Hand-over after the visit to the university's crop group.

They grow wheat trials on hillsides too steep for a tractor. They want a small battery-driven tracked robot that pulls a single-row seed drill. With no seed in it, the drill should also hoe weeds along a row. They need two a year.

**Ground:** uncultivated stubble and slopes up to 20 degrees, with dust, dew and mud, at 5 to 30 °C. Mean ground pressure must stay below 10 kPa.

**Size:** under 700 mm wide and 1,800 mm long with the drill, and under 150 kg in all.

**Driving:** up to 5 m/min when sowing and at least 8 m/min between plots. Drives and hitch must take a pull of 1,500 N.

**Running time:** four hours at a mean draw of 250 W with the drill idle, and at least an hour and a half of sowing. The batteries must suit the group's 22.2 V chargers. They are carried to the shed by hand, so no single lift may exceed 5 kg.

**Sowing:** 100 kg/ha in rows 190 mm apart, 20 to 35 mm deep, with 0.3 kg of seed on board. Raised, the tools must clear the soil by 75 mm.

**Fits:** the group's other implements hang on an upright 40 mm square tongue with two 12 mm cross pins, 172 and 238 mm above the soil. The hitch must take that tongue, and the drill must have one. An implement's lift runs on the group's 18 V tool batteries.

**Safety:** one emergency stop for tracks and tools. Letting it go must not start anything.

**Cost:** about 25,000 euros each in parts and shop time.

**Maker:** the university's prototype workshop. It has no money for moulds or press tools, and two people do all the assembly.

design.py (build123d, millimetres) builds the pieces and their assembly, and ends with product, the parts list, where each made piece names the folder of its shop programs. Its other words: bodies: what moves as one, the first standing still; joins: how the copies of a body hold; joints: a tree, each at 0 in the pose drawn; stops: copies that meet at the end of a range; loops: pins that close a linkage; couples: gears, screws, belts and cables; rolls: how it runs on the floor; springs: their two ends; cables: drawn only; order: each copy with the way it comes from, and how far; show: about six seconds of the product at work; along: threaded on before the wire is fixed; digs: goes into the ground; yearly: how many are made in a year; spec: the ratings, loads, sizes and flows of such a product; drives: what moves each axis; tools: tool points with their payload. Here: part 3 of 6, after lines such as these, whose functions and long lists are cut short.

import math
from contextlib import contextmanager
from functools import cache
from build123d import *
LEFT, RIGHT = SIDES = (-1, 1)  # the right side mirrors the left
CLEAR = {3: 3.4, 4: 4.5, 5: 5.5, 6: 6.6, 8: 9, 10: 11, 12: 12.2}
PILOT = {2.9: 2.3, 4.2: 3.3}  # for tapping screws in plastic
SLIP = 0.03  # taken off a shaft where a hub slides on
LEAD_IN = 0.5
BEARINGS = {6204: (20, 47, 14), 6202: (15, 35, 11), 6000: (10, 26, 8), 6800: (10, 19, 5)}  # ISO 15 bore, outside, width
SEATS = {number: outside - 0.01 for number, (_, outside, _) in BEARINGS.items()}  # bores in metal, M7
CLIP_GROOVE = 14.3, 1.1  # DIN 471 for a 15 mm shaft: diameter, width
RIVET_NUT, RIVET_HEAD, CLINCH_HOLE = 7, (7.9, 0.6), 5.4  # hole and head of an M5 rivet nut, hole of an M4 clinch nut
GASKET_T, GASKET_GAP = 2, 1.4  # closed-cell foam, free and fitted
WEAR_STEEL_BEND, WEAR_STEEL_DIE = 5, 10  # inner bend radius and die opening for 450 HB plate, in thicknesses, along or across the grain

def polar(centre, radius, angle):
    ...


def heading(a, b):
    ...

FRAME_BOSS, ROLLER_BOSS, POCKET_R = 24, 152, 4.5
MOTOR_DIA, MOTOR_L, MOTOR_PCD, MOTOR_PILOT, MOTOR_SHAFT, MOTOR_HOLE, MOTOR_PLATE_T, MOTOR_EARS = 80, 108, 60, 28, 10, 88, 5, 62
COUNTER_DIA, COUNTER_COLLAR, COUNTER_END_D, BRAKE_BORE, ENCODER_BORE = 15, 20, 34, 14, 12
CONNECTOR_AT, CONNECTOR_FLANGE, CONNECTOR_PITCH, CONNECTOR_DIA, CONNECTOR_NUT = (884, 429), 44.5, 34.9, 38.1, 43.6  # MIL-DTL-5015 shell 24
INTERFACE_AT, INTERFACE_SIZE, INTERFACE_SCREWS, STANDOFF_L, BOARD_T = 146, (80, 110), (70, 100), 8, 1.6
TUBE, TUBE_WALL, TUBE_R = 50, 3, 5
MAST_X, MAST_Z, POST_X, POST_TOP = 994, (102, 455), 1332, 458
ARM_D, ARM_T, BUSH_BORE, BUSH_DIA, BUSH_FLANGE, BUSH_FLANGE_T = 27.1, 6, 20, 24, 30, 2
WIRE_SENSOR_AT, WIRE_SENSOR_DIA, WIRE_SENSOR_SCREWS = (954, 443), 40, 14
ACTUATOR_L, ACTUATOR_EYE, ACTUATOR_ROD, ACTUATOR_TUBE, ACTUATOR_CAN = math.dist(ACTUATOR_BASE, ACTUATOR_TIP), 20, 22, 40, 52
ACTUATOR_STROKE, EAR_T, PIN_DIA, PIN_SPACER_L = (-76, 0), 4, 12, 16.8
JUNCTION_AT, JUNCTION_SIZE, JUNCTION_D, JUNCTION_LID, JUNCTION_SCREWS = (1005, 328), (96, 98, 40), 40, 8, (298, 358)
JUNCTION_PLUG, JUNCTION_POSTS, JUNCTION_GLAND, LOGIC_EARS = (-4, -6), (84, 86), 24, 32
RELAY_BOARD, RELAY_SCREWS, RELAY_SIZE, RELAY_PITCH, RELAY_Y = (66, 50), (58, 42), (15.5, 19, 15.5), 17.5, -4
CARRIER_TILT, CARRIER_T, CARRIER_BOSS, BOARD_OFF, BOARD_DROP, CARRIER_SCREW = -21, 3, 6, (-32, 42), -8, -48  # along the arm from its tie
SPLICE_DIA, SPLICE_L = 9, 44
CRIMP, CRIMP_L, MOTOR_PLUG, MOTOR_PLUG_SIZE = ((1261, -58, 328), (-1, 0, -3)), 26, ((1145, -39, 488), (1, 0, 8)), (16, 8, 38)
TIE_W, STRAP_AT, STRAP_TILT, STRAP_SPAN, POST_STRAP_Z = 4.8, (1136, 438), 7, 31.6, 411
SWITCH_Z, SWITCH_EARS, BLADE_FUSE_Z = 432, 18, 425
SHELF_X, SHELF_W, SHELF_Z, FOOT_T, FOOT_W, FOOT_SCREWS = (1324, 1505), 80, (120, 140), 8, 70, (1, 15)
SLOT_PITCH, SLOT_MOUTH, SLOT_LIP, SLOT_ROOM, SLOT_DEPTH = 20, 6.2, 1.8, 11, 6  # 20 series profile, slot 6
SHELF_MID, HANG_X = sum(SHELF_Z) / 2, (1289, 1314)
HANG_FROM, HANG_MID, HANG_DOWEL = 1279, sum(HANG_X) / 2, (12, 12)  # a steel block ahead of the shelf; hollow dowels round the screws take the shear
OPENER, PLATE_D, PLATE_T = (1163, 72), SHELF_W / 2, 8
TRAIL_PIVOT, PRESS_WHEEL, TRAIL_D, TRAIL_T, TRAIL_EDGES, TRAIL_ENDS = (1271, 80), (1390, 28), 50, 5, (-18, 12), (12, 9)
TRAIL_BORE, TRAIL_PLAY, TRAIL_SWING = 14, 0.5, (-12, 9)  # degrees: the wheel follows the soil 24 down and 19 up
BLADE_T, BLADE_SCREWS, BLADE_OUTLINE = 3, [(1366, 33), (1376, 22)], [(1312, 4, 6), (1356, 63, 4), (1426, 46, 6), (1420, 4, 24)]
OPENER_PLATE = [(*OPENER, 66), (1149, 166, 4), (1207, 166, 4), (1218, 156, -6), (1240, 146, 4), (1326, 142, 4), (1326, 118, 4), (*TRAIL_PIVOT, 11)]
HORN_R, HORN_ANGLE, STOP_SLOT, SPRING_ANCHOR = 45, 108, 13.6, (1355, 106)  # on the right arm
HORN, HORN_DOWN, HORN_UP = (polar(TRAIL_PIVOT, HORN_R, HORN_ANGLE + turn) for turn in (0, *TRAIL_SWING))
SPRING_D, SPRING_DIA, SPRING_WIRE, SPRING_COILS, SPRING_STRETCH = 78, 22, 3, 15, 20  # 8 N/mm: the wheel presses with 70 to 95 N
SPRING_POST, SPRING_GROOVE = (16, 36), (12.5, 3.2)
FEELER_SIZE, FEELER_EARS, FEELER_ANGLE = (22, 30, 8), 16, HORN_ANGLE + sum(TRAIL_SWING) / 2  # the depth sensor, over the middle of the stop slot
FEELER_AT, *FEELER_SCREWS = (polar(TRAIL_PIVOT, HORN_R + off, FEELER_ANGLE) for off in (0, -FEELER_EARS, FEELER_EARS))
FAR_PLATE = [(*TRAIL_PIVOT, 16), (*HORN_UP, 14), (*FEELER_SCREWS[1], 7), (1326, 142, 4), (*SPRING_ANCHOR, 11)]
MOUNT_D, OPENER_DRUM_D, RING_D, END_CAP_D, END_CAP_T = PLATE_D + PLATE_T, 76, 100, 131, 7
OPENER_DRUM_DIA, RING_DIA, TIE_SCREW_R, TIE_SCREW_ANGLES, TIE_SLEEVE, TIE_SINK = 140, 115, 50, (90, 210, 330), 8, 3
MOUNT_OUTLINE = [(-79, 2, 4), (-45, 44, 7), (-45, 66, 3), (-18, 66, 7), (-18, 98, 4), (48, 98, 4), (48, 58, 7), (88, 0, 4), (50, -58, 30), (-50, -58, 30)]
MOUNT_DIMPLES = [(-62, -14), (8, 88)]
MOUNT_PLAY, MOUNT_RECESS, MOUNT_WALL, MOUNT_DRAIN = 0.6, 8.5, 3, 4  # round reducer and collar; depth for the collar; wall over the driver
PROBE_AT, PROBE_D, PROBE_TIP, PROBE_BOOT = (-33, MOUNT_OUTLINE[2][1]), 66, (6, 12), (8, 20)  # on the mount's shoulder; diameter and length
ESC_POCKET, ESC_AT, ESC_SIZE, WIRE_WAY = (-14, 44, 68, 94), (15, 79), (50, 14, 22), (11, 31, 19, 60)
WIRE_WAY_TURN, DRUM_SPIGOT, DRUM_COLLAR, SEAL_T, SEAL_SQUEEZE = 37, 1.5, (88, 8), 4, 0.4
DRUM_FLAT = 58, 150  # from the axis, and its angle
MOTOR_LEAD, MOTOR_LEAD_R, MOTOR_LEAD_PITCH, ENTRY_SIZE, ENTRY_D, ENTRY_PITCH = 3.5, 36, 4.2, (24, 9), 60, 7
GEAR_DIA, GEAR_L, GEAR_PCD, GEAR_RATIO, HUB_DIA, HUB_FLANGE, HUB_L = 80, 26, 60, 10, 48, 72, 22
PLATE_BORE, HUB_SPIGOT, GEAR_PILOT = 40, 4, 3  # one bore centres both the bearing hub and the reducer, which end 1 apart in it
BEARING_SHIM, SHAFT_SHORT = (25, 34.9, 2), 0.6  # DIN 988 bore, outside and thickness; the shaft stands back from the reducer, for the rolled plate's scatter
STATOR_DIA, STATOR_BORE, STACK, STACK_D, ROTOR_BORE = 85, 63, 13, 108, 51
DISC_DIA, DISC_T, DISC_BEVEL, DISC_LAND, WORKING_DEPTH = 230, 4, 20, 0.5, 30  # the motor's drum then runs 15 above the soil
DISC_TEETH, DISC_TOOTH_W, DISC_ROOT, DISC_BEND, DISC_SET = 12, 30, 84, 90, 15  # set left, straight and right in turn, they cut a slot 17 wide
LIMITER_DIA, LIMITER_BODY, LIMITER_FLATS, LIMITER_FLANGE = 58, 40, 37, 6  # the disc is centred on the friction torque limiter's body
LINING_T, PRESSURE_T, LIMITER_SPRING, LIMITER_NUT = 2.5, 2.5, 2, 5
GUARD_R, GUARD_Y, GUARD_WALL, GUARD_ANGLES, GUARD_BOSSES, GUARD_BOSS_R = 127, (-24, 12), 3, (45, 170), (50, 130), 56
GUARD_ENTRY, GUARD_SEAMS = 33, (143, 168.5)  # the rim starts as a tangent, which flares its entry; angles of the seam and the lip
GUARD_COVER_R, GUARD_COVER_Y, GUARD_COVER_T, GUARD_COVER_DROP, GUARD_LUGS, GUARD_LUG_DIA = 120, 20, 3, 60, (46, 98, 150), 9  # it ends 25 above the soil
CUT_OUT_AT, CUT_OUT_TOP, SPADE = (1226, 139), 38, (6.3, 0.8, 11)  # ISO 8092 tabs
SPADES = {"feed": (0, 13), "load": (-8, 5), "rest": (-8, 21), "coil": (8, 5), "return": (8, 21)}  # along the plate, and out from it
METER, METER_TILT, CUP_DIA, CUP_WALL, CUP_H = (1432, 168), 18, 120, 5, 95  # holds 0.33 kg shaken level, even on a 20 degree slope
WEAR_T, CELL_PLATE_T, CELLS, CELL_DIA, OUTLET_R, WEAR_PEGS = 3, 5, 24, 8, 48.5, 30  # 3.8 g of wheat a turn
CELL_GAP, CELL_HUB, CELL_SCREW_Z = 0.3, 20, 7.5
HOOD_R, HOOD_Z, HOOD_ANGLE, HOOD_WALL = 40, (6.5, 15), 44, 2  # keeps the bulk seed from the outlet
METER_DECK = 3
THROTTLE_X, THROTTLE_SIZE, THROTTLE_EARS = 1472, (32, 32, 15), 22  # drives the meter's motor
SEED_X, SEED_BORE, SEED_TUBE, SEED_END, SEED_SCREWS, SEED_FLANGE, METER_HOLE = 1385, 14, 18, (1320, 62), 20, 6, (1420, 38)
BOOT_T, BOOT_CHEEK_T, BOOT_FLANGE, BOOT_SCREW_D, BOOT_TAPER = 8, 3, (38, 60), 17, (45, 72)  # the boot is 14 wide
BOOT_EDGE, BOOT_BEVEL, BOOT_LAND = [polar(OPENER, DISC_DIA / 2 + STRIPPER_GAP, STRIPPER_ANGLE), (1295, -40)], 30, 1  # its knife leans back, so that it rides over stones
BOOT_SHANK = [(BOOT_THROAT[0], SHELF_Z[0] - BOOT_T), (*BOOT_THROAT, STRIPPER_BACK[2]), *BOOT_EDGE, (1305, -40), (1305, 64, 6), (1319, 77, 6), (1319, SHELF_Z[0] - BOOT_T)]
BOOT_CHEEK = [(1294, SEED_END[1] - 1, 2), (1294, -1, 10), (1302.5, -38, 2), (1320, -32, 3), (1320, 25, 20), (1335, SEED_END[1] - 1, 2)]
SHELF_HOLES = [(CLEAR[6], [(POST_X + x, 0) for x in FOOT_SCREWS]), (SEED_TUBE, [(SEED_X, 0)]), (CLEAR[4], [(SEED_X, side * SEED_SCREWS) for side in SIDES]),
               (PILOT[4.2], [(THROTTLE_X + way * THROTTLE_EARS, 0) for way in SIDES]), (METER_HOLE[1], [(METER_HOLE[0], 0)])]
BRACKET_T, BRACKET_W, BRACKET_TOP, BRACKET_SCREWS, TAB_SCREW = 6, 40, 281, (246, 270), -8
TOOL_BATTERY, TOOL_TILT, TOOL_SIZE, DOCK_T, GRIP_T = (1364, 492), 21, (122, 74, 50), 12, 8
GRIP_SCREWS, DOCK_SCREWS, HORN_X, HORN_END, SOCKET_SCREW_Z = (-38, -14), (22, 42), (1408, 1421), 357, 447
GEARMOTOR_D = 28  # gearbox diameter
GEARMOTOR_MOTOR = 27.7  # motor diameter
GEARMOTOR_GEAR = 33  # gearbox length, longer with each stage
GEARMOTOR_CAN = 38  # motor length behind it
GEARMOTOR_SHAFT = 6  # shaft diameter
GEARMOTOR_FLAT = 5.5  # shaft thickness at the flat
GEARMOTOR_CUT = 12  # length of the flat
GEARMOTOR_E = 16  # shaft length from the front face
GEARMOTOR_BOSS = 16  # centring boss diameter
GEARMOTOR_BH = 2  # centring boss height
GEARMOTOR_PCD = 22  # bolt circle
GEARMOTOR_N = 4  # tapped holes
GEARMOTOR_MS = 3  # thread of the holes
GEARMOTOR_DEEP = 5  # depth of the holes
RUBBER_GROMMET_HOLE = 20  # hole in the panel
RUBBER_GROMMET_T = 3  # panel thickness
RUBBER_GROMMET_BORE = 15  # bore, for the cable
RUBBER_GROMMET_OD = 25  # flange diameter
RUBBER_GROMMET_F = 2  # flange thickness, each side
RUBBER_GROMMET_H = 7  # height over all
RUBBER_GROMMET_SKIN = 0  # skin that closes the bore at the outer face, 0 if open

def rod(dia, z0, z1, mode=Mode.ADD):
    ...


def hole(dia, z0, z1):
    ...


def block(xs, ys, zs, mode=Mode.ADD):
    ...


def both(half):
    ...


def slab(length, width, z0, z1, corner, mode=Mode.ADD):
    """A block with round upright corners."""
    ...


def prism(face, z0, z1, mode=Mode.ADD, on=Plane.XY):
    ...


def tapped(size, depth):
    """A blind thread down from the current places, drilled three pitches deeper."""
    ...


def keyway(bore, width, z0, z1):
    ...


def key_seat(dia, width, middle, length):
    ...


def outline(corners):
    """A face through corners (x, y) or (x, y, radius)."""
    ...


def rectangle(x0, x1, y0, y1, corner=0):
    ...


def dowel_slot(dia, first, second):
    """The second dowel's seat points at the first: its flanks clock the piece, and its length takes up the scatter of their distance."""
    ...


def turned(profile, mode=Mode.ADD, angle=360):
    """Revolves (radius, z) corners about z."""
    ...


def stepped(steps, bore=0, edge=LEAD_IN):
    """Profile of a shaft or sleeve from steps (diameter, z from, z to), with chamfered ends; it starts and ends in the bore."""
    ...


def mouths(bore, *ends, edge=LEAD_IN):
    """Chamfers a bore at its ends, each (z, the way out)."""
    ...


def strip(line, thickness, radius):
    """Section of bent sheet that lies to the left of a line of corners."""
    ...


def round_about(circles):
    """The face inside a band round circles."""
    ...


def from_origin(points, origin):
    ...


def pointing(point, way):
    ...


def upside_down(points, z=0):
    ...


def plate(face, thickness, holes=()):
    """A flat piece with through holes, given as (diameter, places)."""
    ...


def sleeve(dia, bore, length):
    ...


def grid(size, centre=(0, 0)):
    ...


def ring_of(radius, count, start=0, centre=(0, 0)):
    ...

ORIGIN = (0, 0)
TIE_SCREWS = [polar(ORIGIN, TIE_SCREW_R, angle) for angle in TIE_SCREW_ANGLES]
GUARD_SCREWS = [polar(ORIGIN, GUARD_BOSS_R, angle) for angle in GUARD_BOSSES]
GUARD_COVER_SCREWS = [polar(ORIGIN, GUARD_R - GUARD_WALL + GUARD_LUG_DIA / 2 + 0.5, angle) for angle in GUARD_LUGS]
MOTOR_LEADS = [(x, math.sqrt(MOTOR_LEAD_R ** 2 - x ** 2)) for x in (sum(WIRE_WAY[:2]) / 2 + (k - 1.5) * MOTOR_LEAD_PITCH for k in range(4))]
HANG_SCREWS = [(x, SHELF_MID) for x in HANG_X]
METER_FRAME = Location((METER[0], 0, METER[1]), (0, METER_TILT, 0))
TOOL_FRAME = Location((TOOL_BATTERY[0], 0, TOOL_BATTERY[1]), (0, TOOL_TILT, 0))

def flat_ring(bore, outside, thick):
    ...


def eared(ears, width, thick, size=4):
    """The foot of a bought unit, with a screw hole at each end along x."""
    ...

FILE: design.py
@cache
def make_opener_block():
    """Welded under the post's foot; it carries opener plate, far plate and boot. z runs across, from between the screws of a side."""
    high = SHELF_Z[1] - SHELF_Z[0]
    with BuildPart() as piece:
        block((HANG_FROM - HANG_MID, SHELF_X[0] - HANG_MID), both(high / 2), both(PLATE_D))
        with Locations(*[pointing((x - HANG_MID, 0, side * PLATE_D), (0, 0, side)) for x in HANG_X for side in SIDES]):
            tapped(8, 23)
            hole(HANG_DOWEL[0], 0, -HANG_DOWEL[1] / 2)
        with Locations(*[pointing((0, 0, side * BOOT_SCREW_D), (0, 1, 0)) for side in SIDES]):
            hole(8, *both(high))
    return piece.part


@cache
def make_hollow_dowel():
    return sleeve(HANG_DOWEL[0], 8.4, HANG_DOWEL[1])


@cache
def make_actuator_gearbox():
    """The rear pin lies along y at the origin, the rod runs along z, the motor along x."""
    with BuildPart() as gearbox:
        block((-22, 70), both(ACTUATOR_CAN / 2), (12, 64))
        fillet(gearbox.edges().filter_by(Axis.X), 16)
        prism(Pos(0, 38) * rectangle(*both(ACTUATOR_CAN / 2), *both(28), 16), 62, 70, on=Plane.YZ)  # the motor's flange
        block(both(ACTUATOR_EYE / 2), both(ACTUATOR_EYE / 2), (0, 13))
        with Locations(pointing((0, 0, 0), (0, 1, 0))):
            rod(ACTUATOR_EYE, *both(ACTUATOR_EYE / 2))
            hole(8.2, *both(ACTUATOR_EYE))
    return gearbox.part


@cache
def make_actuator_tube():
    end = ACTUATOR_L + ACTUATOR_STROKE[0] - 16
    with BuildPart() as tube:
        turned(stepped([(ACTUATOR_TUBE, 64, end - 14), (ACTUATOR_TUBE - 6, end - 14, end)], ACTUATOR_ROD + 0.2, 1))
    return tube.part


@cache
def make_actuator_motor():
    with BuildPart() as motor:
        with Locations(pointing((0, 0, 38), (1, 0, 0))):
            rod(ACTUATOR_CAN - 1, 70, 166)
            rod(ACTUATOR_CAN, 166, 174)
            rod(36, 174, 179)
            rod(16, 179, 183)
            with Locations(*ring_of(ACTUATOR_CAN / 2 - 4, 2, 45)):
                rod(6, 174, 176.5)  # heads of the tie screws
    return motor.part


@cache
def make_actuator_rod():
    with BuildPart() as piece:
        turned(stepped([(ACTUATOR_ROD, 66 - ACTUATOR_STROKE[0], ACTUATOR_L + 12)], edge=2))
        with Locations(*[(0, side * ACTUATOR_EYE, ACTUATOR_L) for side in SIDES]):
            Box(2 * ACTUATOR_ROD, ACTUATOR_EYE, 26, mode=Mode.SUBTRACT)
        with Locations(pointing((0, 0, ACTUATOR_L), (0, 1, 0))):
            hole(PIN_DIA, *both(ACTUATOR_ROD))
    return piece.part


@cache
def make_height_sensor():
    with BuildPart() as sensor:
        turned(stepped([(WIRE_SENSOR_DIA, 0, 12), (24, 12, 24), (8, 24, 28)], edge=1))
        with Locations(*upside_down(ring_of(WIRE_SENSOR_SCREWS, 2, 90))):
            hole(3, 0, -7)
    return sensor.part


@cache
def make_wire_eye():
    return plate(round_about([(0, 0, 6), (14, 0, 3)]), 1, [(6.4, [ORIGIN]), (2, [(14, 0)])])


@cache
def make_junction_box():
    length, high, deep = JUNCTION_SIZE
    with BuildPart() as box:
        slab(length, high, 0, deep, 5)
        slab(length - 6, high - 6, 3, deep, 2, Mode.SUBTRACT)
        with Locations(*grid(JUNCTION_POSTS)):
            rod(10, 1, deep)
            hole(PILOT[2.9], deep - 12, deep)
        with Locations(*from_origin([(MAST_X, z) for z in JUNCTION_SCREWS], JUNCTION_AT)):
            hole(CLEAR[5], 0, 3)
        with Locations(*[pointing((JUNCTION_GLAND, way * high / 2, deep / 2), (0, way, 0)) for way in SIDES], pointing((length / 2, 0, deep / 2), (1, 0, 0))):
            hole(RUBBER_GROMMET_HOLE, 0, -3)
        with Locations(*[pointing((length / 2, way * LOGIC_EARS, deep / 2), (1, 0, 0)) for way in SIDES]):
            hole(PILOT[2.9], 0, -3)
    return box.part


@cache
def make_junction_lid():
    with BuildPart() as lid:
        slab(*JUNCTION_SIZE[:2], 0, JUNCTION_LID, 5)
        fillet(lid.edges().group_by(Axis.Z)[-1], 1.5)
        with Locations(*grid(JUNCTION_POSTS)):
            hole(CLEAR[3], 0, JUNCTION_LID)
            hole(6.5, JUNCTION_LID - 3, JUNCTION_LID)
        with Locations(JUNCTION_PLUG):
            hole(CONNECTOR_DIA + 0.6, 0, JUNCTION_LID)
        with Locations(*grid([CONNECTOR_PITCH] * 2, JUNCTION_PLUG)):
            hole(PILOT[2.9], 0, JUNCTION_LID)
    return lid.part


@cache
def make_junction_spacer():
    return sleeve(14, CLEAR[5], JUNCTION_D - TUBE / 2 - RIVET_HEAD[1])


def make_rubber_grommet_grommet():
    with BuildPart() as grommet:
        with Locations((0, 0, RUBBER_GROMMET_F / 2), (0, 0, -RUBBER_GROMMET_T - RUBBER_GROMMET_F / 2)):
            Cylinder(RUBBER_GROMMET_OD / 2, RUBBER_GROMMET_F)
        fillet(grommet.edges(), 0.4 * RUBBER_GROMMET_F)
        with Locations((0, 0, -RUBBER_GROMMET_T / 2)):
            Cylinder(RUBBER_GROMMET_HOLE / 2, RUBBER_GROMMET_T)  # the groove that the panel sits in
        with Locations((0, 0, RUBBER_GROMMET_F - RUBBER_GROMMET_SKIN)):
            Cylinder(RUBBER_GROMMET_BORE / 2, RUBBER_GROMMET_H - RUBBER_GROMMET_SKIN, align=(Align.CENTER, Align.CENTER, Align.MAX), mode=Mode.SUBTRACT)
        rims = grommet.edges().filter_by(GeomType.CIRCLE).filter_by(lambda e: abs(e.radius - RUBBER_GROMMET_BORE / 2) < 0.01).sort_by(Axis.Z)
        fillet(rims[:1] if RUBBER_GROMMET_SKIN else rims, 0.2 * RUBBER_GROMMET_F)
    return grommet.part


@cache
def make_rivet_nut():
    with BuildPart() as nut:
        turned(stepped([(RIVET_NUT, -11.9, 0), (RIVET_HEAD[0], 0, RIVET_HEAD[1])], 5, 0.2))
        hole(5.6, -6.4, RIVET_HEAD[1])
    return nut.part


@cache
def make_drill_controller():
    with BuildPart() as case:
        eared(LOGIC_EARS, 38, 3, 3)
        slab(54, 38, 3, 20, 3)
    return case.part


BOARD_PLACES = [(x, BOARD_DROP) for x in BOARD_OFF]
CARRIER_EDGES = BOARD_DROP - RELAY_BOARD[1] / 2, BOARD_DROP + RELAY_BOARD[1] / 2


@cache
def make_board_carrier():
    with BuildPart() as carrier:
        prism(rectangle(BOARD_OFF[0] - RELAY_BOARD[0] / 2, BOARD_OFF[1] + RELAY_BOARD[0] / 2, *CARRIER_EDGES, 3), 0, CARRIER_T)
        with Locations(*[p for centre in BOARD_PLACES for p in grid(RELAY_SCREWS, centre)]):
            rod(7, 0, CARRIER_T + CARRIER_BOSS)
            hole(PILOT[2.9], 0, CARRIER_T + CARRIER_BOSS)
        hole(CLEAR[6], 0, CARRIER_T)
        with Locations((CARRIER_SCREW, 0)):
            hole(CLEAR[4], 0, CARRIER_T)
    return carrier.part


@cache
def make_relay_board():
    return plate(rectangle(*both(RELAY_BOARD[0] / 2), *both(RELAY_BOARD[1] / 2), 2), BOARD_T, [(3.2, grid(RELAY_SCREWS))])


@cache
def make_relay():
    with BuildPart() as relay:
        slab(*RELAY_SIZE[:2], 0, RELAY_SIZE[2], 0.6)
    return relay.part


def tie_round(corners, head):
    """A cable tie drawn tight round corners (y, z), with its head at a given point."""
    with BuildPart() as tie:
        prism(round_about([(*p, 1) for p in corners]), *both(TIE_W / 2), on=Plane.YZ)
        prism(outline(corners), *both(TIE_W / 2), Mode.SUBTRACT, Plane.YZ)
        block(both(3.5), (head[0] + 0.5, head[0] + 6), (head[1], head[1] + 7))
    return tie.part


@cache
def make_cable_tie():
    """Round arm, carrier and the middle relay."""
    (low, high), board = CARRIER_EDGES, CARRIER_T + CARRIER_BOSS + BOARD_T
    top, middle = board + RELAY_SIZE[2], BOARD_DROP + RELAY_Y
    return tie_round([(low, -ARM_T), (low, board + 11), (middle - RELAY_SIZE[1] / 2, top), (middle + RELAY_SIZE[1] / 2, top), (high, board + 4), (high, -ARM_T)], (high, 0))


@cache
def make_arm_tie():
    """Round the upper arm and the grey cable."""
    low, high = both(STRAP_SPAN / 2)
    return tie_round([(low, -ARM_T), (low, 0), (0, 6.4), (4, 6.4), (high, 0), (high, -ARM_T)], (high, -ARM_T))


@cache
def make_post_tie():
    """Round the post and the blade fuse's holder."""
    half = TUBE / 2
    return tie_round([(-half, -half), (-half, half), (-12, half + 18), (12, half + 18), (half, half), (half, -half)], (half, half + 2))


@cache
def make_crimp_splice():
    return sleeve(8, 3.6, CRIMP_L)


@cache
def make_motor_plug():
    width, thick, length = MOTOR_PLUG_SIZE
    with BuildPart() as plug:
        slab(width, thick, *both(length / 2), 1)
        slab(width + 1, thick + 1, -2, 6, 1)  # where its halves latch
        with Locations(*ring_of(width / 4, 2)):
            hole(3.2, *both(length))
    return plug.part


@cache
def make_inline_fuse():
    with BuildPart() as holder:
        turned(stepped([(SPLICE_DIA, 0, SPLICE_L / 2 - 3), (SPLICE_DIA + 1.5, SPLICE_L / 2 - 3, SPLICE_L / 2 + 3), (SPLICE_DIA, SPLICE_L / 2 + 3, SPLICE_L)], 3.6, 1))
    return holder.part


@cache
def make_drill_switch():
    with BuildPart() as switch:
        eared(SWITCH_EARS, 22, 3, 3)
        slab(26, 28, 0, 30, 4)
        with Locations(pointing((0, 0, 16), (0, -1, 0))):
            rod(12, 14, 20)
            rod(5, 20, 32)  # toggle
    return switch.part


@cache
def make_blade_fuse_holder():
    with BuildPart() as holder:
        block((-8, 6), both(7), (0, 3))
        prism(rectangle(-48, -7, *both(12), 3), 0, 18)
        hole(CLEAR[3], 0, 3)
    return holder.part


@cache
def make_battery_socket():
    """Plugs the post's top, which is z = 0, and carries the grip at a slant."""
    slant = Pos(-POST_X, 0, -POST_TOP) * TOOL_FRAME * Pos(0, 0, -DOCK_T - GRIP_T)
    inside = TUBE - 2 * TUBE_WALL - 0.6
    with BuildPart() as socket:
        slab(TUBE, TUBE, 0, TUBE, TUBE_R)
        slab(inside, inside, -18, 0, 3)
        with Locations(slant):
            block(both(2 * TUBE), both(TUBE), (0, TUBE), Mode.SUBTRACT)
            with Locations(*[(x, 0) for x in GRIP_SCREWS]):
                hole(PILOT[4.2], 0, -14)
        with Locations(pointing((inside / 2, 0, SOCKET_SCREW_Z - POST_TOP), (1, 0, 0))):
            hole(PILOT[4.2], 0, -15)
    return socket.part


@cache
def make_battery_grip():
    """The battery's carrier with its hanging hand guard; z = 0 lies under the battery."""
    with BuildPart() as grip:
        prism(rectangle(-52, 62, *both(20), 6), -DOCK_T - GRIP_T, -DOCK_T)
        with Locations(TOOL_FRAME.inverse()):
            block(HORN_X, both(10), (HORN_END, POST_TOP - 3))
        with Locations(*[(x, 0, -DOCK_T) for x in GRIP_SCREWS]):
            hole(CLEAR[4], 0, -GRIP_T)
            hole(9, 0, -4)
        with Locations(*[(x, 0, -DOCK_T) for x in DOCK_SCREWS]):
            hole(CLEAR[4], 0, -GRIP_T)
    return grip.part


@cache
def make_battery_dock():
    with BuildPart() as dock:
        slab(TOOL_SIZE[0] - 2, TOOL_SIZE[1] - 2, -DOCK_T, 0, 12)
        chamfer(dock.edges().group_by(Axis.Z)[0], 5)
        with Locations((-36, 0)):
            block(both(13), both(TOOL_SIZE[1] / 2), (-7, 0))  # latch buttons
        with Locations(*upside_down([(x, 0) for x in DOCK_SCREWS], -DOCK_T)):
            hole(4, 0, -10)
    return dock.part


def tool_body(grow):
    with BuildPart() as body:
        slab(TOOL_SIZE[0] + 2 * grow, TOOL_SIZE[1] + 2 * grow, 0, TOOL_SIZE[2] + grow, 12 + grow)
        fillet(body.edges().group_by(Axis.Z)[-1], 7 + grow)
    return body.part


@cache
def make_tool_battery():
    return tool_body(0)


@cache
def make_battery_bumper():
    length, width, high = TOOL_SIZE
    with BuildPart() as bumper:
        add(tool_body(2))
        prism(outline([(40, 7), (length, 7), (length, 2 * high), (24, 2 * high), (24, high - 6)]), *both(width), Mode.INTERSECT, Plane.XZ)
        add(tool_body(0), mode=Mode.SUBTRACT)
        prism(outline([(44, 15, 2), (55, 15, 2), (55, 34, 2), (37, 34, 2)]), *both(width), Mode.SUBTRACT, Plane.XZ)
    return bumper.part


@cache
def make_battery_panel():
    with BuildPart() as panel:
        prism(outline([(-31, 9, 2), (31, 9, 2), (18, 38, 2), (-18, 38, 2)]), TOOL_SIZE[1] / 2, TOOL_SIZE[1] / 2 + 1.5, on=Plane.XZ)
    return panel.part


@cache
def make_battery_top():
    with BuildPart() as top:
        slab(47, TOOL_SIZE[1] - 16, TOOL_SIZE[2], TOOL_SIZE[2] + 2, 2)
    return top.part


# Opener

def slot_section():
    """A T-slot of the profile, its mouth at y = 0 and its floor below."""
    half = [(SLOT_MOUTH / 2, 0), (SLOT_MOUTH / 2, -SLOT_LIP), (SLOT_ROOM / 2, -SLOT_LIP), (SLOT_ROOM / 2, -3.4), (3, -SLOT_DEPTH)]
    return outline(half + [(-x, y) for x, y in half[::-1]])


@cache
def shelf_section():
    high, across = SHELF_Z[1] - SHELF_Z[0], [(k - 1.5) * SLOT_PITCH for k in range(4)]
    with BuildSketch() as section:
        Rectangle(SHELF_W, high)
        with Locations(*[Location((y, side * high / 2), 90 - 90 * side) for y in across for side in SIDES], *[Location((side * SHELF_W / 2, 0), -90 * side) for side in SIDES]):
            add(slot_section(), mode=Mode.SUBTRACT)
        with Locations(*[(y, 0) for y in across]):
            Circle(2.1, mode=Mode.SUBTRACT)
    return section.face()


@cache
def make_shelf():
    with BuildPart() as shelf:
        prism(shelf_section(), 0, SHELF_X[1] - SHELF_X[0], on=Plane.YZ)
        for dia, places in SHELF_HOLES:
            with Locations(*from_origin(places, (SHELF_X[0], 0))):
                hole(dia, *both(SLOT_PITCH))
    return shelf.part


@cache
def make_opener_plate():
    """It also closes the driver's pocket, and takes its heat."""
    places = lambda *points: from_origin(points, OPENER)
    with BuildPart() as piece:
        add(plate(round_about(places(*OPENER_PLATE)), PLATE_T, [(PLATE_BORE, [ORIGIN]), (CLEAR[5], ring_of(GEAR_PCD / 2, 4, 45)), (HANG_DOWEL[0], places(HANG_SCREWS[0])),
                                                                (5, TIE_SCREWS + GUARD_SCREWS), (CLEAR[8], places(TRAIL_PIVOT)), (4, places(CUT_OUT_AT))]))
        prism(dowel_slot(HANG_DOWEL[0], *places(*HANG_SCREWS)), 0, PLATE_T, Mode.SUBTRACT)
        mouths(PLATE_BORE, (0, -1), (PLATE_T, 1))
    return piece.part


@cache
def make_far_plate():
    """The head of the horn's screw runs in the curved slot, whose ends are the closer's stops."""
    places = lambda *points: from_origin(points, TRAIL_PIVOT)
    short = math.degrees((STOP_SLOT - CAP_HEADS[8][0]) / 2 / HORN_R)
    with BuildSketch() as shape:
        add(round_about(places(*FAR_PLATE)))
        SlotArc(Edge.make_circle(HORN_R, start_angle=HORN_ANGLE + TRAIL_SWING[0] + short, end_angle=HORN_ANGLE + TRAIL_SWING[1] - short), STOP_SLOT, mode=Mode.SUBTRACT)
        add(dowel_slot(HANG_DOWEL[0], *places(*HANG_SCREWS)), mode=Mode.SUBTRACT)
    return plate(shape.sketch, PLATE_T, [(HANG_DOWEL[0], places(HANG_SCREWS[0])), (CLEAR[8], places(TRAIL_PIVOT, SPRING_ANCHOR)), (3, places(*FEELER_SCREWS))])


@cache
def make_depth_sensor():
    """Reads the head of the horn's screw in the stop slot. So the press wheel is a feeler, and the lift follows it."""
    with BuildPart() as sensor:
        eared(FEELER_EARS, 10, 3, 3)
        slab(*FEELER_SIZE[:2], 0, FEELER_SIZE[2], 2)
    return sensor.part


OPENER_CLIP = MOUNT_D - GEAR_PILOT - BEARING_SHIM[2]  # the bearings end here
OPENER_COLLAR = OPENER_CLIP - 2 * BEARINGS[6202][2] - 6, OPENER_CLIP - 2 * BEARINGS[6202][2]
OPENER_KEYS, GEAR_BORE_L = [(0.5, 25), (MOUNT_D + 7.5 - SHAFT_SHORT, 18)], 17.2  # middle and length, in the limiter and in the reducer
PRESSURE_Y = DISC_T / 2 + LINING_T  # from here to the right lie the limiter's pressure plate, spring and nut
LIMITER_END = PRESSURE_Y + PRESSURE_T + LIMITER_SPRING + LIMITER_NUT


@cache
def make_opener_hub():
    """Two 6202 bearings; z = 0 lies on the opener plate."""
    seat, deep = SEATS[6202] / 2, PLATE_D - OPENER_COLLAR[1]
    outside = stepped([(PLATE_BORE - SLIP, -HUB_SPIGOT, 0), (HUB_FLANGE, 0, 6), (HUB_DIA, 6, HUB_L)])[1:-1]
    with BuildPart() as hub:
        turned([(seat + LEAD_IN, -HUB_SPIGOT), *outside, (seat - 3, HUB_L), (seat - 3, deep), (seat, deep), (seat, LEAD_IN - HUB_SPIGOT)])
        with Locations(*ring_of(GEAR_PCD / 2, 4, 45)):
            hole(CLEAR[5], 0, 6)
    return hub.part


@cache
def make_bearing_shim():
    """Chosen to suit the plate's thickness, it shuts the bearings' outer rings in between the hub's shoulder and the reducer's pilot."""
    return flat_ring(*BEARING_SHIM)


@cache
def make_opener_shaft():
    """z is the distance to the left of the robot's middle. The outer circlip keeps the torque limiter on."""
    groove, width, seat, free = *CLIP_GROOVE, COUNTER_DIA + 0.01, COUNTER_DIA - SLIP
    step, end = OPENER_CLIP + 3 - SHAFT_SHORT, MOUNT_D + GEAR_BORE_L - SHAFT_SHORT
    with BuildPart() as shaft:
        turned(stepped([(free, -LIMITER_END - 4, -LIMITER_END - width), (groove, -LIMITER_END - width, -LIMITER_END), (free, -LIMITER_END, OPENER_COLLAR[0]), (COUNTER_COLLAR, *OPENER_COLLAR),
                        (seat, OPENER_COLLAR[1], OPENER_CLIP), (groove, OPENER_CLIP, OPENER_CLIP + width), (seat, OPENER_CLIP + width, step), (BRAKE_BORE - SLIP, step, end)]))
        for dia, (middle, length) in zip((COUNTER_DIA, BRAKE_BORE), OPENER_KEYS):
            key_seat(dia, 5, middle, length)
    return shaft.part


@cache
def make_limiter_hub():
    """z is the distance to the left of the robot's middle. Its nut and disc spring squeeze the disc between two linings; flats drive the pressure plate."""
    flange = PRESSURE_Y, PRESSURE_Y + LIMITER_FLANGE
    with BuildPart() as hub:
        turned(stepped([(LIMITER_BODY, -LIMITER_END, flange[0]), (LIMITER_DIA, *flange), (30, flange[1], OPENER_COLLAR[0])], COUNTER_DIA))
        mouths(COUNTER_DIA, (-LIMITER_END, -1), (OPENER_COLLAR[0], 1))
        keyway(COUNTER_DIA, 5, -LIMITER_END, OPENER_COLLAR[0])
        for side in SIDES:
            block(both(LIMITER_BODY), (side * LIMITER_FLATS / 2, side * LIMITER_BODY), (-LIMITER_END, 1 - PRESSURE_Y), Mode.SUBTRACT)
    return hub.part


@cache
def make_limiter_lining():
    return flat_ring(LIMITER_BODY + 0.2, LIMITER_DIA, LINING_T)


@cache
def make_limiter_plate():
    with BuildSketch() as bore:
        Circle(LIMITER_BODY / 2 + 0.1)
        Rectangle(LIMITER_DIA, LIMITER_FLATS + 0.1, mode=Mode.INTERSECT)
    with BuildPart() as piece:
        rod(LIMITER_DIA, 0, PRESSURE_T)
        prism(bore.face(), 0, PRESSURE_T, Mode.SUBTRACT)
    return piece.part


@cache
def make_limiter_spring():
    """As set: it is 2.8 high when free."""
    inner, outer, sheet = LIMITER_BODY / 2 + 0.2, LIMITER_DIA / 2 - 1, 1.5
    with BuildPart() as spring:
        turned([(outer, 0), (outer, sheet), (inner + 1, LIMITER_SPRING), (inner, LIMITER_SPRING), (inner, LIMITER_SPRING - sheet), (outer - 1, 0)])
    return spring.part


@cache
def make_limiter_nut():
    with BuildPart() as nut:
        turned(stepped([(LIMITER_DIA - 4, 0, LIMITER_NUT)], LIMITER_BODY))
        with PolarLocations(LIMITER_DIA / 2 - 2, 4):
            block(both(2.5), both(3), (0, LIMITER_NUT), Mode.SUBTRACT)  # for a hook spanner
    return nut.part


@cache
def make_dowel(dia, length):
    with BuildPart() as pin:
        turned(stepped([(dia, 0, length)], edge=dia / 10))
    return pin.part


DISC_TIP = math.sqrt(DISC_DIA ** 2 - DISC_TOOTH_W ** 2) / 2
TOOTH_PLACES = [(Rot(Z=k * 360 / DISC_TEETH) * Rot(X=180 * (k % 3 == 2)), DISC_SET * (k % 3 != 1)) for k in range(DISC_TEETH)]  # and each one's set


def on_tooth(angle, back, up):
    """(radius, z) of a point that lies back from a tooth's tip and up from its underside."""
    length = (DISC_TIP - DISC_BEND + DISC_T * math.sin(math.radians(angle))) / math.cos(math.radians(angle))
    return polar(polar((DISC_BEND, -DISC_T / 2), length - back, angle), up, angle + 90)


@cache
def disc_blank():
    """The disc as cut and bent, before its teeth are ground."""
    with BuildPart() as blank:
        prism(outline(ring_of(DISC_ROOT / math.cos(math.pi / DISC_TEETH), DISC_TEETH, 180 / DISC_TEETH)), *both(DISC_T / 2))
        for place, angle in TOOTH_PLACES:
            line = [(DISC_ROOT - 1, -DISC_T / 2), *[(DISC_BEND, -DISC_T / 2)] * (angle > 0), on_tooth(angle, 0, 0)]
            prism(strip(line, DISC_T, WEAR_STEEL_BEND * DISC_T), *both(DISC_TOOTH_W / 2), on=Plane(place * Plane.XZ.location))
        hole(LIMITER_BODY + 0.3, *both(DISC_T))
    return blank.part


@cache
def make_tilling_disc():
    rise = DISC_T - DISC_LAND
    run = rise / math.tan(math.radians(DISC_BEVEL))
    with BuildPart() as disc:
        add(disc_blank())
        for place, angle in TOOTH_PLACES:
            bevel = outline([on_tooth(angle, *p) for p in ((0, rise), (run, 0), (run, -1), (-1, -1), (-1, rise))])
            prism(bevel, *both(DISC_TOOTH_W / 2 + 1), Mode.SUBTRACT, Plane(place * Plane.XZ.location))
    return disc.part


@cache
def make_disc_guard():
    """z is the distance to the left of the robot's middle. Its rim stands 9 off the teeth, and leans in on the right to meet the cover."""
    near, far, lip, (start, end) = -GUARD_Y[0], -GUARD_Y[1], -GUARD_COVER_Y, GUARD_ANGLES
    at = lambda angle: Rot(Z=angle) * Plane.XZ.location
    section = at(start) * strip([(GUARD_COVER_R, lip + 0.3), (GUARD_R, far), (GUARD_R, near), (30, near)], GUARD_WALL, 3)
    bead = strip([(GUARD_R + 1, far + 2), (GUARD_R + 1, near + 1), (72, near + 1)], 2, 5)
    with BuildPart() as guard:
        revolve(section, Axis.Z, end - start)
        extrude(section, GUARD_ENTRY, dir=(*polar(ORIGIN, 1, start - 90), 0))
        for angle in GUARD_SEAMS:
            revolve(at(angle) * bead, Axis.Z, end - GUARD_SEAMS[-1])
        with Locations(*[Rot(Z=angle) for angle in range(end - 37, start, -34)]):
            block((66, GUARD_R - 7), both(2), (near - 1, near + 2))  # ribs
        with Locations(*GUARD_SCREWS):
            rod(13, near - 1, PLATE_D)
            hole(CLEAR[5], near - GUARD_WALL, PLATE_D)
        with Locations(*GUARD_COVER_SCREWS):
            rod(GUARD_LUG_DIA, lip, 0)
            hole(PILOT[2.9], lip, lip + 12)
        with Locations(*[Rot(Z=angle) for angle in GUARD_LUGS]):
            block((GUARD_R - GUARD_WALL, GUARD_R), both(GUARD_LUG_DIA / 2), (lip, 0))  # roots of the lugs
    return guard.part


@cache
def make_guard_cover():
    """Shuts the disc's right side, down to 25 above the soil; it comes off to change the disc."""
    with BuildSketch() as shape:
        Circle(GUARD_COVER_R)
        for at, angle in zip(GUARD_COVER_SCREWS, GUARD_LUGS):
            add(round_about([(*at, GUARD_LUG_DIA / 2 + 0.5), (*polar(ORIGIN, GUARD_COVER_R - 14, angle), 16)]))
        add(rectangle(*both(GUARD_R), -GUARD_R, -GUARD_COVER_DROP), mode=Mode.SUBTRACT)
        fillet(shape.vertices().group_by(Axis.Y)[0], 15)
    return plate(shape.sketch, GUARD_COVER_T, [(CLEAR[3], GUARD_COVER_SCREWS)])


@cache
def make_opener_gear_housing():
    with BuildPart() as housing:
        turned(stepped([(PLATE_BORE - SLIP, -GEAR_PILOT, 0), (GEAR_DIA, 0, GEAR_L)], 24.2))
        hole(30, -PLATE_T, -1.7)
        hole(48, 3, GEAR_L - 3)
        with Locations(*ring_of(GEAR_PCD / 2, 4, 45)):
            hole(5, 0, 10)
    return housing.part


@cache
def make_opener_gear_carrier():
    with BuildPart() as carrier:
        turned(stepped([(24, -1.7, 3.2), (47, 3.2, GEAR_BORE_L)], BRAKE_BORE))
        keyway(BRAKE_BORE, 5, -1.7, GEAR_BORE_L)
    return carrier.part


@cache
def make_opener_gear_sun():
    with BuildPart() as sun:
        turned(stepped([(36, GEAR_BORE_L + 0.2, GEAR_L - 3.2), (24, GEAR_L - 3.2, GEAR_L)], MOTOR_SHAFT))
        block((MOTOR_SHAFT / 2 - 1, MOTOR_SHAFT / 2 + 1), both(4), (GEAR_BORE_L + 0.2, GEAR_L))  # bears on the rotor shaft's flat
    return sun.part


def entry_shape(grow):
    return rectangle(*both(ENTRY_SIZE[0] / 2 + grow), *both(ENTRY_SIZE[1] / 2 + grow), ENTRY_SIZE[1] / 2 + grow)


@cache
def make_entry_seal():
    return plate(entry_shape(SEAL_SQUEEZE), SEAL_T, [(4, ring_of(ENTRY_PITCH, 2)), (3, [ORIGIN])])


def driver_pockets():
    """The driver's pocket in the mount, and the channel from it to the wires' way."""
    return [rectangle(*ESC_POCKET, POCKET_R), wire_way(ESC_AT[1])]


@cache
def make_opener_mount():
    """Lies on drum and plate with heat paste, so that the whole head sheds the heat of motor, reducer and driver."""
    deep = OPENER_DRUM_D - MOUNT_D
    with BuildPart() as mount:
        prism(outline(MOUNT_OUTLINE), 0, deep)
        hole(GEAR_DIA + MOUNT_PLAY, 0, deep)
        hole(DRUM_COLLAR[0] + MOUNT_PLAY, deep - MOUNT_RECESS, deep)
        for pocket in driver_pockets():
            prism(pocket, 0, deep - MOUNT_WALL, Mode.SUBTRACT)
        prism(wire_way(WIRE_WAY[3]), 0, deep, Mode.SUBTRACT)
        with Locations(*TIE_SCREWS):
            hole(CLEAR[5], 0, deep)
        prism(Pos(ESC_AT[0], ENTRY_D - MOUNT_D) * entry_shape(0), -ESC_POCKET[3] + 1, -ESC_POCKET[3] - SEAL_T, Mode.SUBTRACT, Plane.XZ)
        with Locations(pointing((0, 0, MOUNT_DRAIN), (0, -1, 0))):
            hole(MOUNT_DRAIN, 0, GEAR_DIA)
        with Locations(pointing((*PROBE_AT, PROBE_D - MOUNT_D), (0, 1, 0))):
            hole(PROBE_TIP[0], 0, -PROBE_TIP[1] - 1)
        with Locations(*MOUNT_DIMPLES):
            hole(5, deep - 1.5, deep)
    return mount.part


@cache
def make_opener_driver():
    with BuildPart() as driver:
        slab(*ESC_SIZE[:2], 0, ESC_SIZE[2], 2)
    return driver.part


@cache
def make_heat_probe():
    with BuildPart() as probe:
        turned(stepped([(PROBE_TIP[0] - 0.1, -PROBE_TIP[1], 0), (PROBE_BOOT[0], 0, PROBE_BOOT[1])], edge=1))
    return probe.part


@cache
def make_cap_sleeve():
    return flat_ring(5.3, TIE_SLEEVE, END_CAP_T - TIE_SINK)


@cache
def make_cap_washer():
    return flat_ring(5.3, 10, 1)


def wire_way(end, grow=0):
    return rectangle(WIRE_WAY[0] - grow, WIRE_WAY[1] + grow, WIRE_WAY[2] - grow, end + grow, 4.5 + grow)

@cache
def make_motor_seal():
    return plate(wire_way(WIRE_WAY_TURN, SEAL_SQUEEZE), SEAL_T, [(MOTOR_LEAD, MOTOR_LEADS)])


@cache
def make_opener_drum():
    """Its collar centres it on the reducer. It carries the rotor in two 6000 bearings, and the stator ring on its spigot."""
    deep, seat, wide, spigot = RING_D - OPENER_DRUM_D, SEATS[6000] / 2, BEARINGS[6000][2], (STATOR_DIA - 4 - 2 * SLIP) / 2
    top, collar, grip, foot = deep + DRUM_SPIGOT, DRUM_COLLAR[0] / 2, (GEAR_DIA + SLIP) / 2, -DRUM_COLLAR[1]
    with BuildPart() as drum:
        turned([(seat + LEAD_IN, 0), (grip, 0), (grip, foot + LEAD_IN), (grip + LEAD_IN, foot), (collar - LEAD_IN, foot), (collar, foot + LEAD_IN), (collar, 0),
                (OPENER_DRUM_DIA / 2 - LEAD_IN, 0), (OPENER_DRUM_DIA / 2, LEAD_IN), (OPENER_DRUM_DIA / 2, deep, 4), (spigot, deep), (spigot, top - LEAD_IN), (spigot - LEAD_IN, top),
                (seat + LEAD_IN, top), (seat, top - LEAD_IN), (seat, deep - wide), (seat - 2, deep - wide), (seat - 2, wide), (seat, wide), (seat, LEAD_IN)])
        with Locations(Rot(Z=DRUM_FLAT[1])):
            block((DRUM_FLAT[0], OPENER_DRUM_DIA), both(OPENER_DRUM_DIA), (0, deep), Mode.SUBTRACT)
        prism(wire_way(WIRE_WAY[3]), foot, deep - SEAL_T, Mode.SUBTRACT)
        prism(wire_way(WIRE_WAY_TURN), 0, top, Mode.SUBTRACT)
        with Locations(*TIE_SCREWS):
            hole(CLEAR[5], 0, deep)
    return drum.part


@cache
def make_stator_ring():
    deep, step, seat = END_CAP_D - RING_D, STACK_D - RING_D, STATOR_DIA / 2 + 0.03
    with BuildPart() as ring:
        turned(stepped([(RING_DIA, 0, deep)], STATOR_DIA - 4)[:-1] + [(seat + LEAD_IN, deep), (seat, deep - LEAD_IN), (seat, step), (STATOR_DIA / 2 - 2, step)])
        with Locations(*TIE_SCREWS):
            hole(CLEAR[5], 0, deep)
    return ring.part


@cache
def make_opener_stator():
    with BuildPart() as stator:
        turned(stepped([(STATOR_DIA - 4.4, -5.5, 0), (STATOR_DIA, 0, STACK), (STATOR_DIA - 4.4, STACK, STACK + 5.5)], STATOR_BORE, 2))
    return stator.part


@cache
def make_opener_rotor():
    return sleeve(STATOR_BORE - 1.2, ROTOR_BORE, STACK + 2)


@cache
def make_rotor_shaft():
    """z is the distance to the left of the robot's middle."""
    start, magnets = MOUNT_D + GEAR_BORE_L + 0.5, (STACK_D - 1, STACK_D + STACK + 1)
    with BuildPart() as shaft:
        turned(stepped([(MOTOR_SHAFT - SLIP, start, OPENER_DRUM_D - 1), (MOTOR_SHAFT + 0.005, OPENER_DRUM_D - 1, RING_D), (13, RING_D, magnets[0]), (ROTOR_BORE - 0.05, *magnets), (ROTOR_BORE + 4, magnets[1], magnets[1] + 2)]))
        block((MOTOR_SHAFT / 2 - 1, MOTOR_SHAFT), both(MOTOR_SHAFT), (start, OPENER_DRUM_D - 1), Mode.SUBTRACT)
    return shaft.part


@cache
def make_end_cap():
    with BuildPart() as cap:
        turned([(0, 0), (38, 0), (38, -2), (STATOR_DIA / 2 - 0.3, -2), (STATOR_DIA / 2 - 0.3, GASKET_GAP), (RING_DIA / 2 - 1.5, GASKET_GAP), (RING_DIA / 2 - 1.5, 0), (RING_DIA / 2 + 0.5, 0),
                (RING_DIA / 2 + 0.5, END_CAP_T, 2), (18, END_CAP_T), (16, END_CAP_T + 10, 2), (7, END_CAP_T + 10), (7, END_CAP_T + 16, 2), (0, END_CAP_T + 16)])
        with PolarLocations(22, 4, 30):
            block(both(8), both(4), (1, END_CAP_T + 5))  # ribs
        with Locations(*TIE_SCREWS):
            hole(TIE_SLEEVE + 0.3, 0, END_CAP_T)
            hole(11, END_CAP_T - TIE_SINK, END_CAP_T)
    return cap.part


@cache
def make_cap_gasket():
    with BuildSketch() as disc:
        Circle(RING_DIA / 2 - 1.7)
    return plate(disc.sketch, GASKET_T, [(STATOR_DIA - 0.4, [ORIGIN]), (TIE_SLEEVE, TIE_SCREWS)])


@cache
def make_cut_out_relay():
    wide, thick, length = SPADE
    with BuildPart() as relay:
        block(both(7), (-6, 11), (0, 3))
        prism(rectangle(*both(13), 10, CUT_OUT_TOP, 2), 0, 26)
        hole(CLEAR[4], 0, 3)
        with Locations(*[(x, CUT_OUT_TOP, z) for x, z in SPADES.values()]):
            block(both(thick / 2), (0, length), both(wide / 2))
    return relay.part


# Seed meter and closer

@cache
def make_meter_base():
    """Its origin lies on the shelf under the seed plate's middle."""
    here = Pos(-METER[0], 0, -SHELF_Z[1])
    back, high = POST_X + TUBE / 2 - METER[0], BRACKET_TOP - SHELF_Z[1]
    with BuildPart() as base:
        block((back, back + 30), both(BRACKET_W / 2), (0, 36))
        prism(outline([(-BRACKET_W / 2, 0), (BRACKET_W / 2, 0), (BRACKET_W / 2, high, 6), (-BRACKET_W / 2, high, 6)]), back, back + BRACKET_T, on=Plane.YZ)
        with Locations(here * METER_FRAME):
            rod(CUP_DIA, -CUP_DIA / 2, 0)
            with Locations(*ring_of(WEAR_PEGS, 2, 90)):
                rod(5, 0, WEAR_T - 0.5)
            hole(GEARMOTOR_D + 2, -CUP_DIA / 2, -METER_DECK)
            hole(GEARMOTOR_BOSS + 0.3, -METER_DECK, 0)
            with Locations(*ring_of(GEARMOTOR_PCD / 2, 4, 45)):
                hole(CLEAR[3], -METER_DECK, 0)
            with Locations(*[pointing((0, side * CUP_DIA / 2, TAB_SCREW), (0, side, 0)) for side in SIDES]):
                hole(PILOT[2.9], 0, -12)
        block(both(CUP_DIA), both(CUP_DIA), (-CUP_DIA, 0), Mode.SUBTRACT)
        with Locations((SEED_X - METER[0], 0)):
            hole(SEED_BORE, 0, CUP_DIA / 2)
            with Locations(*ring_of(SEED_SCREWS, 2, 90)):
                hole(PILOT[4.2], 0, 17)
        with Locations(*[pointing((back, 0, z - SHELF_Z[1]), (1, 0, 0)) for z in BRACKET_SCREWS]):
            hole(CLEAR[5], 0, BRACKET_T)
            hole(RIVET_HEAD[0] + 5, 0, RIVET_HEAD[1] + 0.3)
    return base.part


def make_gearmotor_gearbox():
    with BuildPart() as box:
        with Locations((0, 0, -GEARMOTOR_GEAR / 2)):
            Cylinder(GEARMOTOR_D / 2, GEARMOTOR_GEAR)
        chamfer(box.edges(), 0.4)
        with BuildSketch(Plane.XY.offset(-GEARMOTOR_DEEP - 1), Plane.XY.offset(2 - GEARMOTOR_GEAR)):
            Circle(GEARMOTOR_D / 2)
            Circle(GEARMOTOR_D / 2 - 0.4, mode=Mode.SUBTRACT)
        extrude(amount=0.5, mode=Mode.SUBTRACT)  # joints of front cover, ring gear and motor flange
        with Locations((0, 0, GEARMOTOR_BH / 2)):
            Cylinder(GEARMOTOR_BOSS / 2, GEARMOTOR_BH)
        with PolarLocations(GEARMOTOR_PCD / 2, GEARMOTOR_N, 45):
            Cylinder(GEARMOTOR_MS / 2, 2 * GEARMOTOR_DEEP, mode=Mode.SUBTRACT)
        Cylinder(GEARMOTOR_SHAFT / 2 + 0.1, 2 * GEARMOTOR_DEEP, mode=Mode.SUBTRACT)
    return box.part


def make_gearmotor_motor():
    end = -GEARMOTOR_GEAR - GEARMOTOR_CAN
    with BuildPart() as motor:
        with Locations((0, 0, end + GEARMOTOR_CAN / 2)):
            Cylinder(GEARMOTOR_MOTOR / 2, GEARMOTOR_CAN)
        fillet(motor.edges().group_by(Axis.Z)[0], GEARMOTOR_MOTOR * 0.03)
        with Locations((0, 0, end + GEARMOTOR_CAN * 0.45)):
            Cylinder(GEARMOTOR_MOTOR / 2 + 0.08, GEARMOTOR_CAN * 0.6)  # flux ring rolled round the can
        with Locations((0, 0, end - 1)):
            Cylinder(GEARMOTOR_MOTOR * 0.16, 2)  # rear bearing
    return motor.part


def make_gearmotor_shaft():
    with BuildPart() as shaft:
        with Locations((0, 0, (GEARMOTOR_E - GEARMOTOR_DEEP) / 2)):
            Cylinder(GEARMOTOR_SHAFT / 2, GEARMOTOR_E + GEARMOTOR_DEEP)
        chamfer(shaft.edges().group_by(Axis.Z)[-1], 0.4)
        with Locations((GEARMOTOR_FLAT, 0, GEARMOTOR_E - GEARMOTOR_CUT / 2)):
            Box(GEARMOTOR_SHAFT, GEARMOTOR_SHAFT, GEARMOTOR_CUT, mode=Mode.SUBTRACT)  # the flat
    return shaft.part


@cache
def make_speed_controller():
    with BuildPart() as case:
        eared(THROTTLE_EARS, 20, 3)
        slab(*THROTTLE_SIZE[:2], 0, THROTTLE_SIZE[2], 2)
    return case.part


@cache
def make_wear_plate():
    with BuildSketch() as disc:
        Circle(CUP_DIA / 2)
    return plate(disc.sketch, WEAR_T, [(30, [ORIGIN]), (SEED_BORE, [(-OUTLET_R, 0)]), (5.5, ring_of(WEAR_PEGS, 2, 90))])


@cache
def make_cell_plate():
    rim, hub = CUP_DIA / 2 - CUP_WALL - 1, CELL_HUB / 2
    with BuildPart() as piece:
        turned([(0, 0), (rim, 0), (rim, CELL_PLATE_T), (hub, CELL_PLATE_T), (hub, 12), (3, 16), (0, 16)])
        with PolarLocations(OUTLET_R, CELLS):
            hole(CELL_DIA, 0, CELL_PLATE_T)
        hole(GEARMOTOR_SHAFT + 0.2, 0, 11)
        with Locations(pointing((hub - 0.4, 0, CELL_SCREW_Z), (1, 0, 0))):
            hole(4, -4, 1)
            hole(CLEAR[3], -hub + 1, 0)
    return piece.part


@cache
def make_threaded_insert():
    with BuildPart() as insert:
        rod(4, -4, 0)
        hole(3, -4, 0)
    return insert.part


@cache
def make_cut_off_brush():
    """Hangs from the hood's roof to the cell plate."""
    with BuildPart() as brush:
        block((HOOD_R + HOOD_WALL + 0.5, CUP_DIA / 2 - CUP_WALL - 0.5), both(1.5), (CELL_GAP + CELL_PLATE_T + 0.2, HOOD_Z[1] - HOOD_WALL))
    return brush.part


@cache
def make_seed_cup():
    """z = 0 stands on the wear plate; two tabs reach down over the base."""
    rim = CUP_DIA / 2
    tab = outline([(rim + 0.4, -WEAR_T - 15), (rim + 3.5, -WEAR_T - 15), (rim + 3.5, 14), (rim - 1, 20), (rim - 1, 2), (rim + 0.4, 2)])
    with BuildPart() as cup:
        turned([(rim - CUP_WALL, 0), (rim, 0), (rim, CUP_H, 1.5), (rim - CUP_WALL, CUP_H, 1.5)])
        hood = Rot(Z=180 - HOOD_ANGLE / 2) * Plane.XZ.location
        revolve(hood * rectangle(HOOD_R, rim - 1, *HOOD_Z), Axis.Z, HOOD_ANGLE)
        revolve(hood * rectangle(HOOD_R + HOOD_WALL, rim - CUP_WALL, HOOD_Z[0], HOOD_Z[1] - HOOD_WALL), Axis.Z, HOOD_ANGLE - 3, mode=Mode.SUBTRACT)
        for side in SIDES:
            revolve(Rot(Z=90 * side - 14) * Plane.XZ.location * tab, Axis.Z, 28)
        with Locations(*[pointing((0, side * rim, TAB_SCREW - WEAR_T), (0, side, 0)) for side in SIDES]):
            hole(CLEAR[3], 0, 5)
    return cup.part


@cache
def make_seed_tube():
    """Its flange lies under the shelf at z = 0. A spigot lines the shelf's hole, and the end narrows to feed the boot, well above the soil."""
    end = Vector(SEED_END[0] - SEED_X, 0, SEED_END[1] - SHELF_Z[0])
    line, stations = Plane((0, 0, 0), x_dir=(0, 1, 0), z_dir=end), (-SEED_TUBE, *BOOT_TAPER, end.length + SEED_TUBE)
    with BuildPart() as tube:
        prism(rectangle(-22, 13, *both(SEED_SCREWS + 7), 5), -SEED_FLANGE, 0)
        for size, boot, corner, mode in ((SEED_TUBE, BOOT_T + 2 * BOOT_CHEEK_T, 4, Mode.ADD), (SEED_BORE + 0.5, BOOT_T, 2.5, Mode.SUBTRACT)):
            loft([line.offset(along) * rectangle(*both(width / 2), *both(size / 2), corner) for along, width in zip(stations, (size, size, boot, boot))], ruled=True, mode=mode)
        block(both(2 * SEED_TUBE), both(2 * SEED_TUBE), (0, 2 * SEED_TUBE), Mode.SUBTRACT)
        block((2 * end.X, 0), both(SEED_TUBE), (3 * end.Z, end.Z), Mode.SUBTRACT)
        prism(rectangle(-22, 13, *both(SEED_TUBE / 2 + 1)), -1.5, 0)
        rod(SEED_TUBE - 0.6, 0, SHELF_Z[1] - SHELF_Z[0] - 0.5)
        hole(SEED_BORE, -1.5, SHELF_Z[1] - SHELF_Z[0])
        with Locations(*ring_of(SEED_SCREWS, 2, 90)):
            hole(CLEAR[4], -SEED_FLANGE, 0)
    return tube.part


@cache
def make_boot_flange():
    return plate(rectangle(*both(BOOT_FLANGE[0] / 2), *both(BOOT_FLANGE[1] / 2), 4), BOOT_T, [(CLEAR[8], ring_of(BOOT_SCREW_D, 2, 90))])


@cache
def make_boot_shank():
    """Holds the disc's slot open; its origin is the knife's toe. The seed falls behind it, between the cheeks.
    The knife meets the rising teeth almost square, and sheds clods and stones to both sides; above its tip the gap only opens."""
    rise, way = (BOOT_T - BOOT_LAND) / 2, Vector(*BOOT_EDGE[0]) - Vector(*BOOT_EDGE[1])
    run, edge = rise / math.tan(math.radians(BOOT_BEVEL)), Plane((0, 0, 0), x_dir=(way.Y, -way.X, 0), z_dir=-way)
    with BuildPart() as shank:
        prism(outline(from_origin(BOOT_SHANK, BOOT_EDGE[1])), *both(BOOT_T / 2))
        for side in SIDES:
            bevel = outline([(0, side * BOOT_LAND / 2), (run, side * BOOT_T / 2), (0, side * BOOT_T / 2)])
            prism(bevel, -2 * way.length, way.length / 2, Mode.SUBTRACT, edge)
    return shank.part


@cache
def make_boot_cheek():
    """The boot is open to the rear and its heel is cut up, so that soil can't plug it."""
    return plate(outline(from_origin(BOOT_CHEEK, BOOT_EDGE[1])), BOOT_CHEEK_T)


def trailing_arm(horn):
    places = lambda *points: from_origin(points, TRAIL_PIVOT)
    with BuildSketch() as shape:
        add(Rot(Z=heading(TRAIL_PIVOT, PRESS_WHEEL)) * rectangle(-TRAIL_ENDS[0], math.dist(TRAIL_PIVOT, PRESS_WHEEL) + TRAIL_ENDS[1], *TRAIL_EDGES, 2))
        for at in places(*horn):
            add(round_about([(0, 0, 14), (*at, 10)]))
    return plate(shape.sketch, TRAIL_T, [(TRAIL_BORE, [ORIGIN]), (CLEAR[6], places(PRESS_WHEEL)), (CLEAR[4], places(*BLADE_SCREWS)), *[(CLEAR[8], [at]) for at in places(*horn)]])


@cache
def make_left_trailing_arm():
    return trailing_arm([])


@cache
def make_right_trailing_arm():
    return trailing_arm([HORN])


@cache
def make_trail_bush():
    """Its screw clamps it to the plate, and the arm turns on it. The end play takes up the rolled thickness of plates, arms and blades."""
    flange, end = TRAIL_D - MOUNT_D - TRAIL_PLAY, TRAIL_D - MOUNT_D + TRAIL_T + TRAIL_PLAY
    with BuildPart() as bush:
        turned(stepped([(20, 0, flange), (TRAIL_BORE - 0.1, flange, end)], 8.2, 0.3))
        mouths(8.2, (0, -1), (end, 1), edge=0.3)
    return bush.part


SPRING_GROOVES = SPRING_D - TRAIL_D - TRAIL_T, SPRING_D - MOUNT_D  # one serves on the horn, the other on the far plate
SPRING_HOOK = (SPRING_GROOVE[0] + SPRING_WIRE) / 2  # from a post's axis to the middle of the wire
SPRING_L = math.dist(HORN_DOWN, SPRING_ANCHOR) + 2 * SPRING_HOOK


@cache
def make_spring_post():
    (dia, length), (root, width) = SPRING_POST, SPRING_GROOVE
    with BuildPart() as post:
        turned(stepped([(dia, 0, length)]))
        for z in SPRING_GROOVES:
            turned([(root / 2, z - width / 2), (dia, z - width / 2), (dia, z + width / 2), (root / 2, z + width / 2)], Mode.SUBTRACT)
        with Locations(*upside_down([ORIGIN])):
            tapped(8, 14)
    return post.part


@cache
def make_closer_spring():
    return flat_ring(SPRING_DIA - 2 * SPRING_WIRE, SPRING_DIA, SPRING_L)
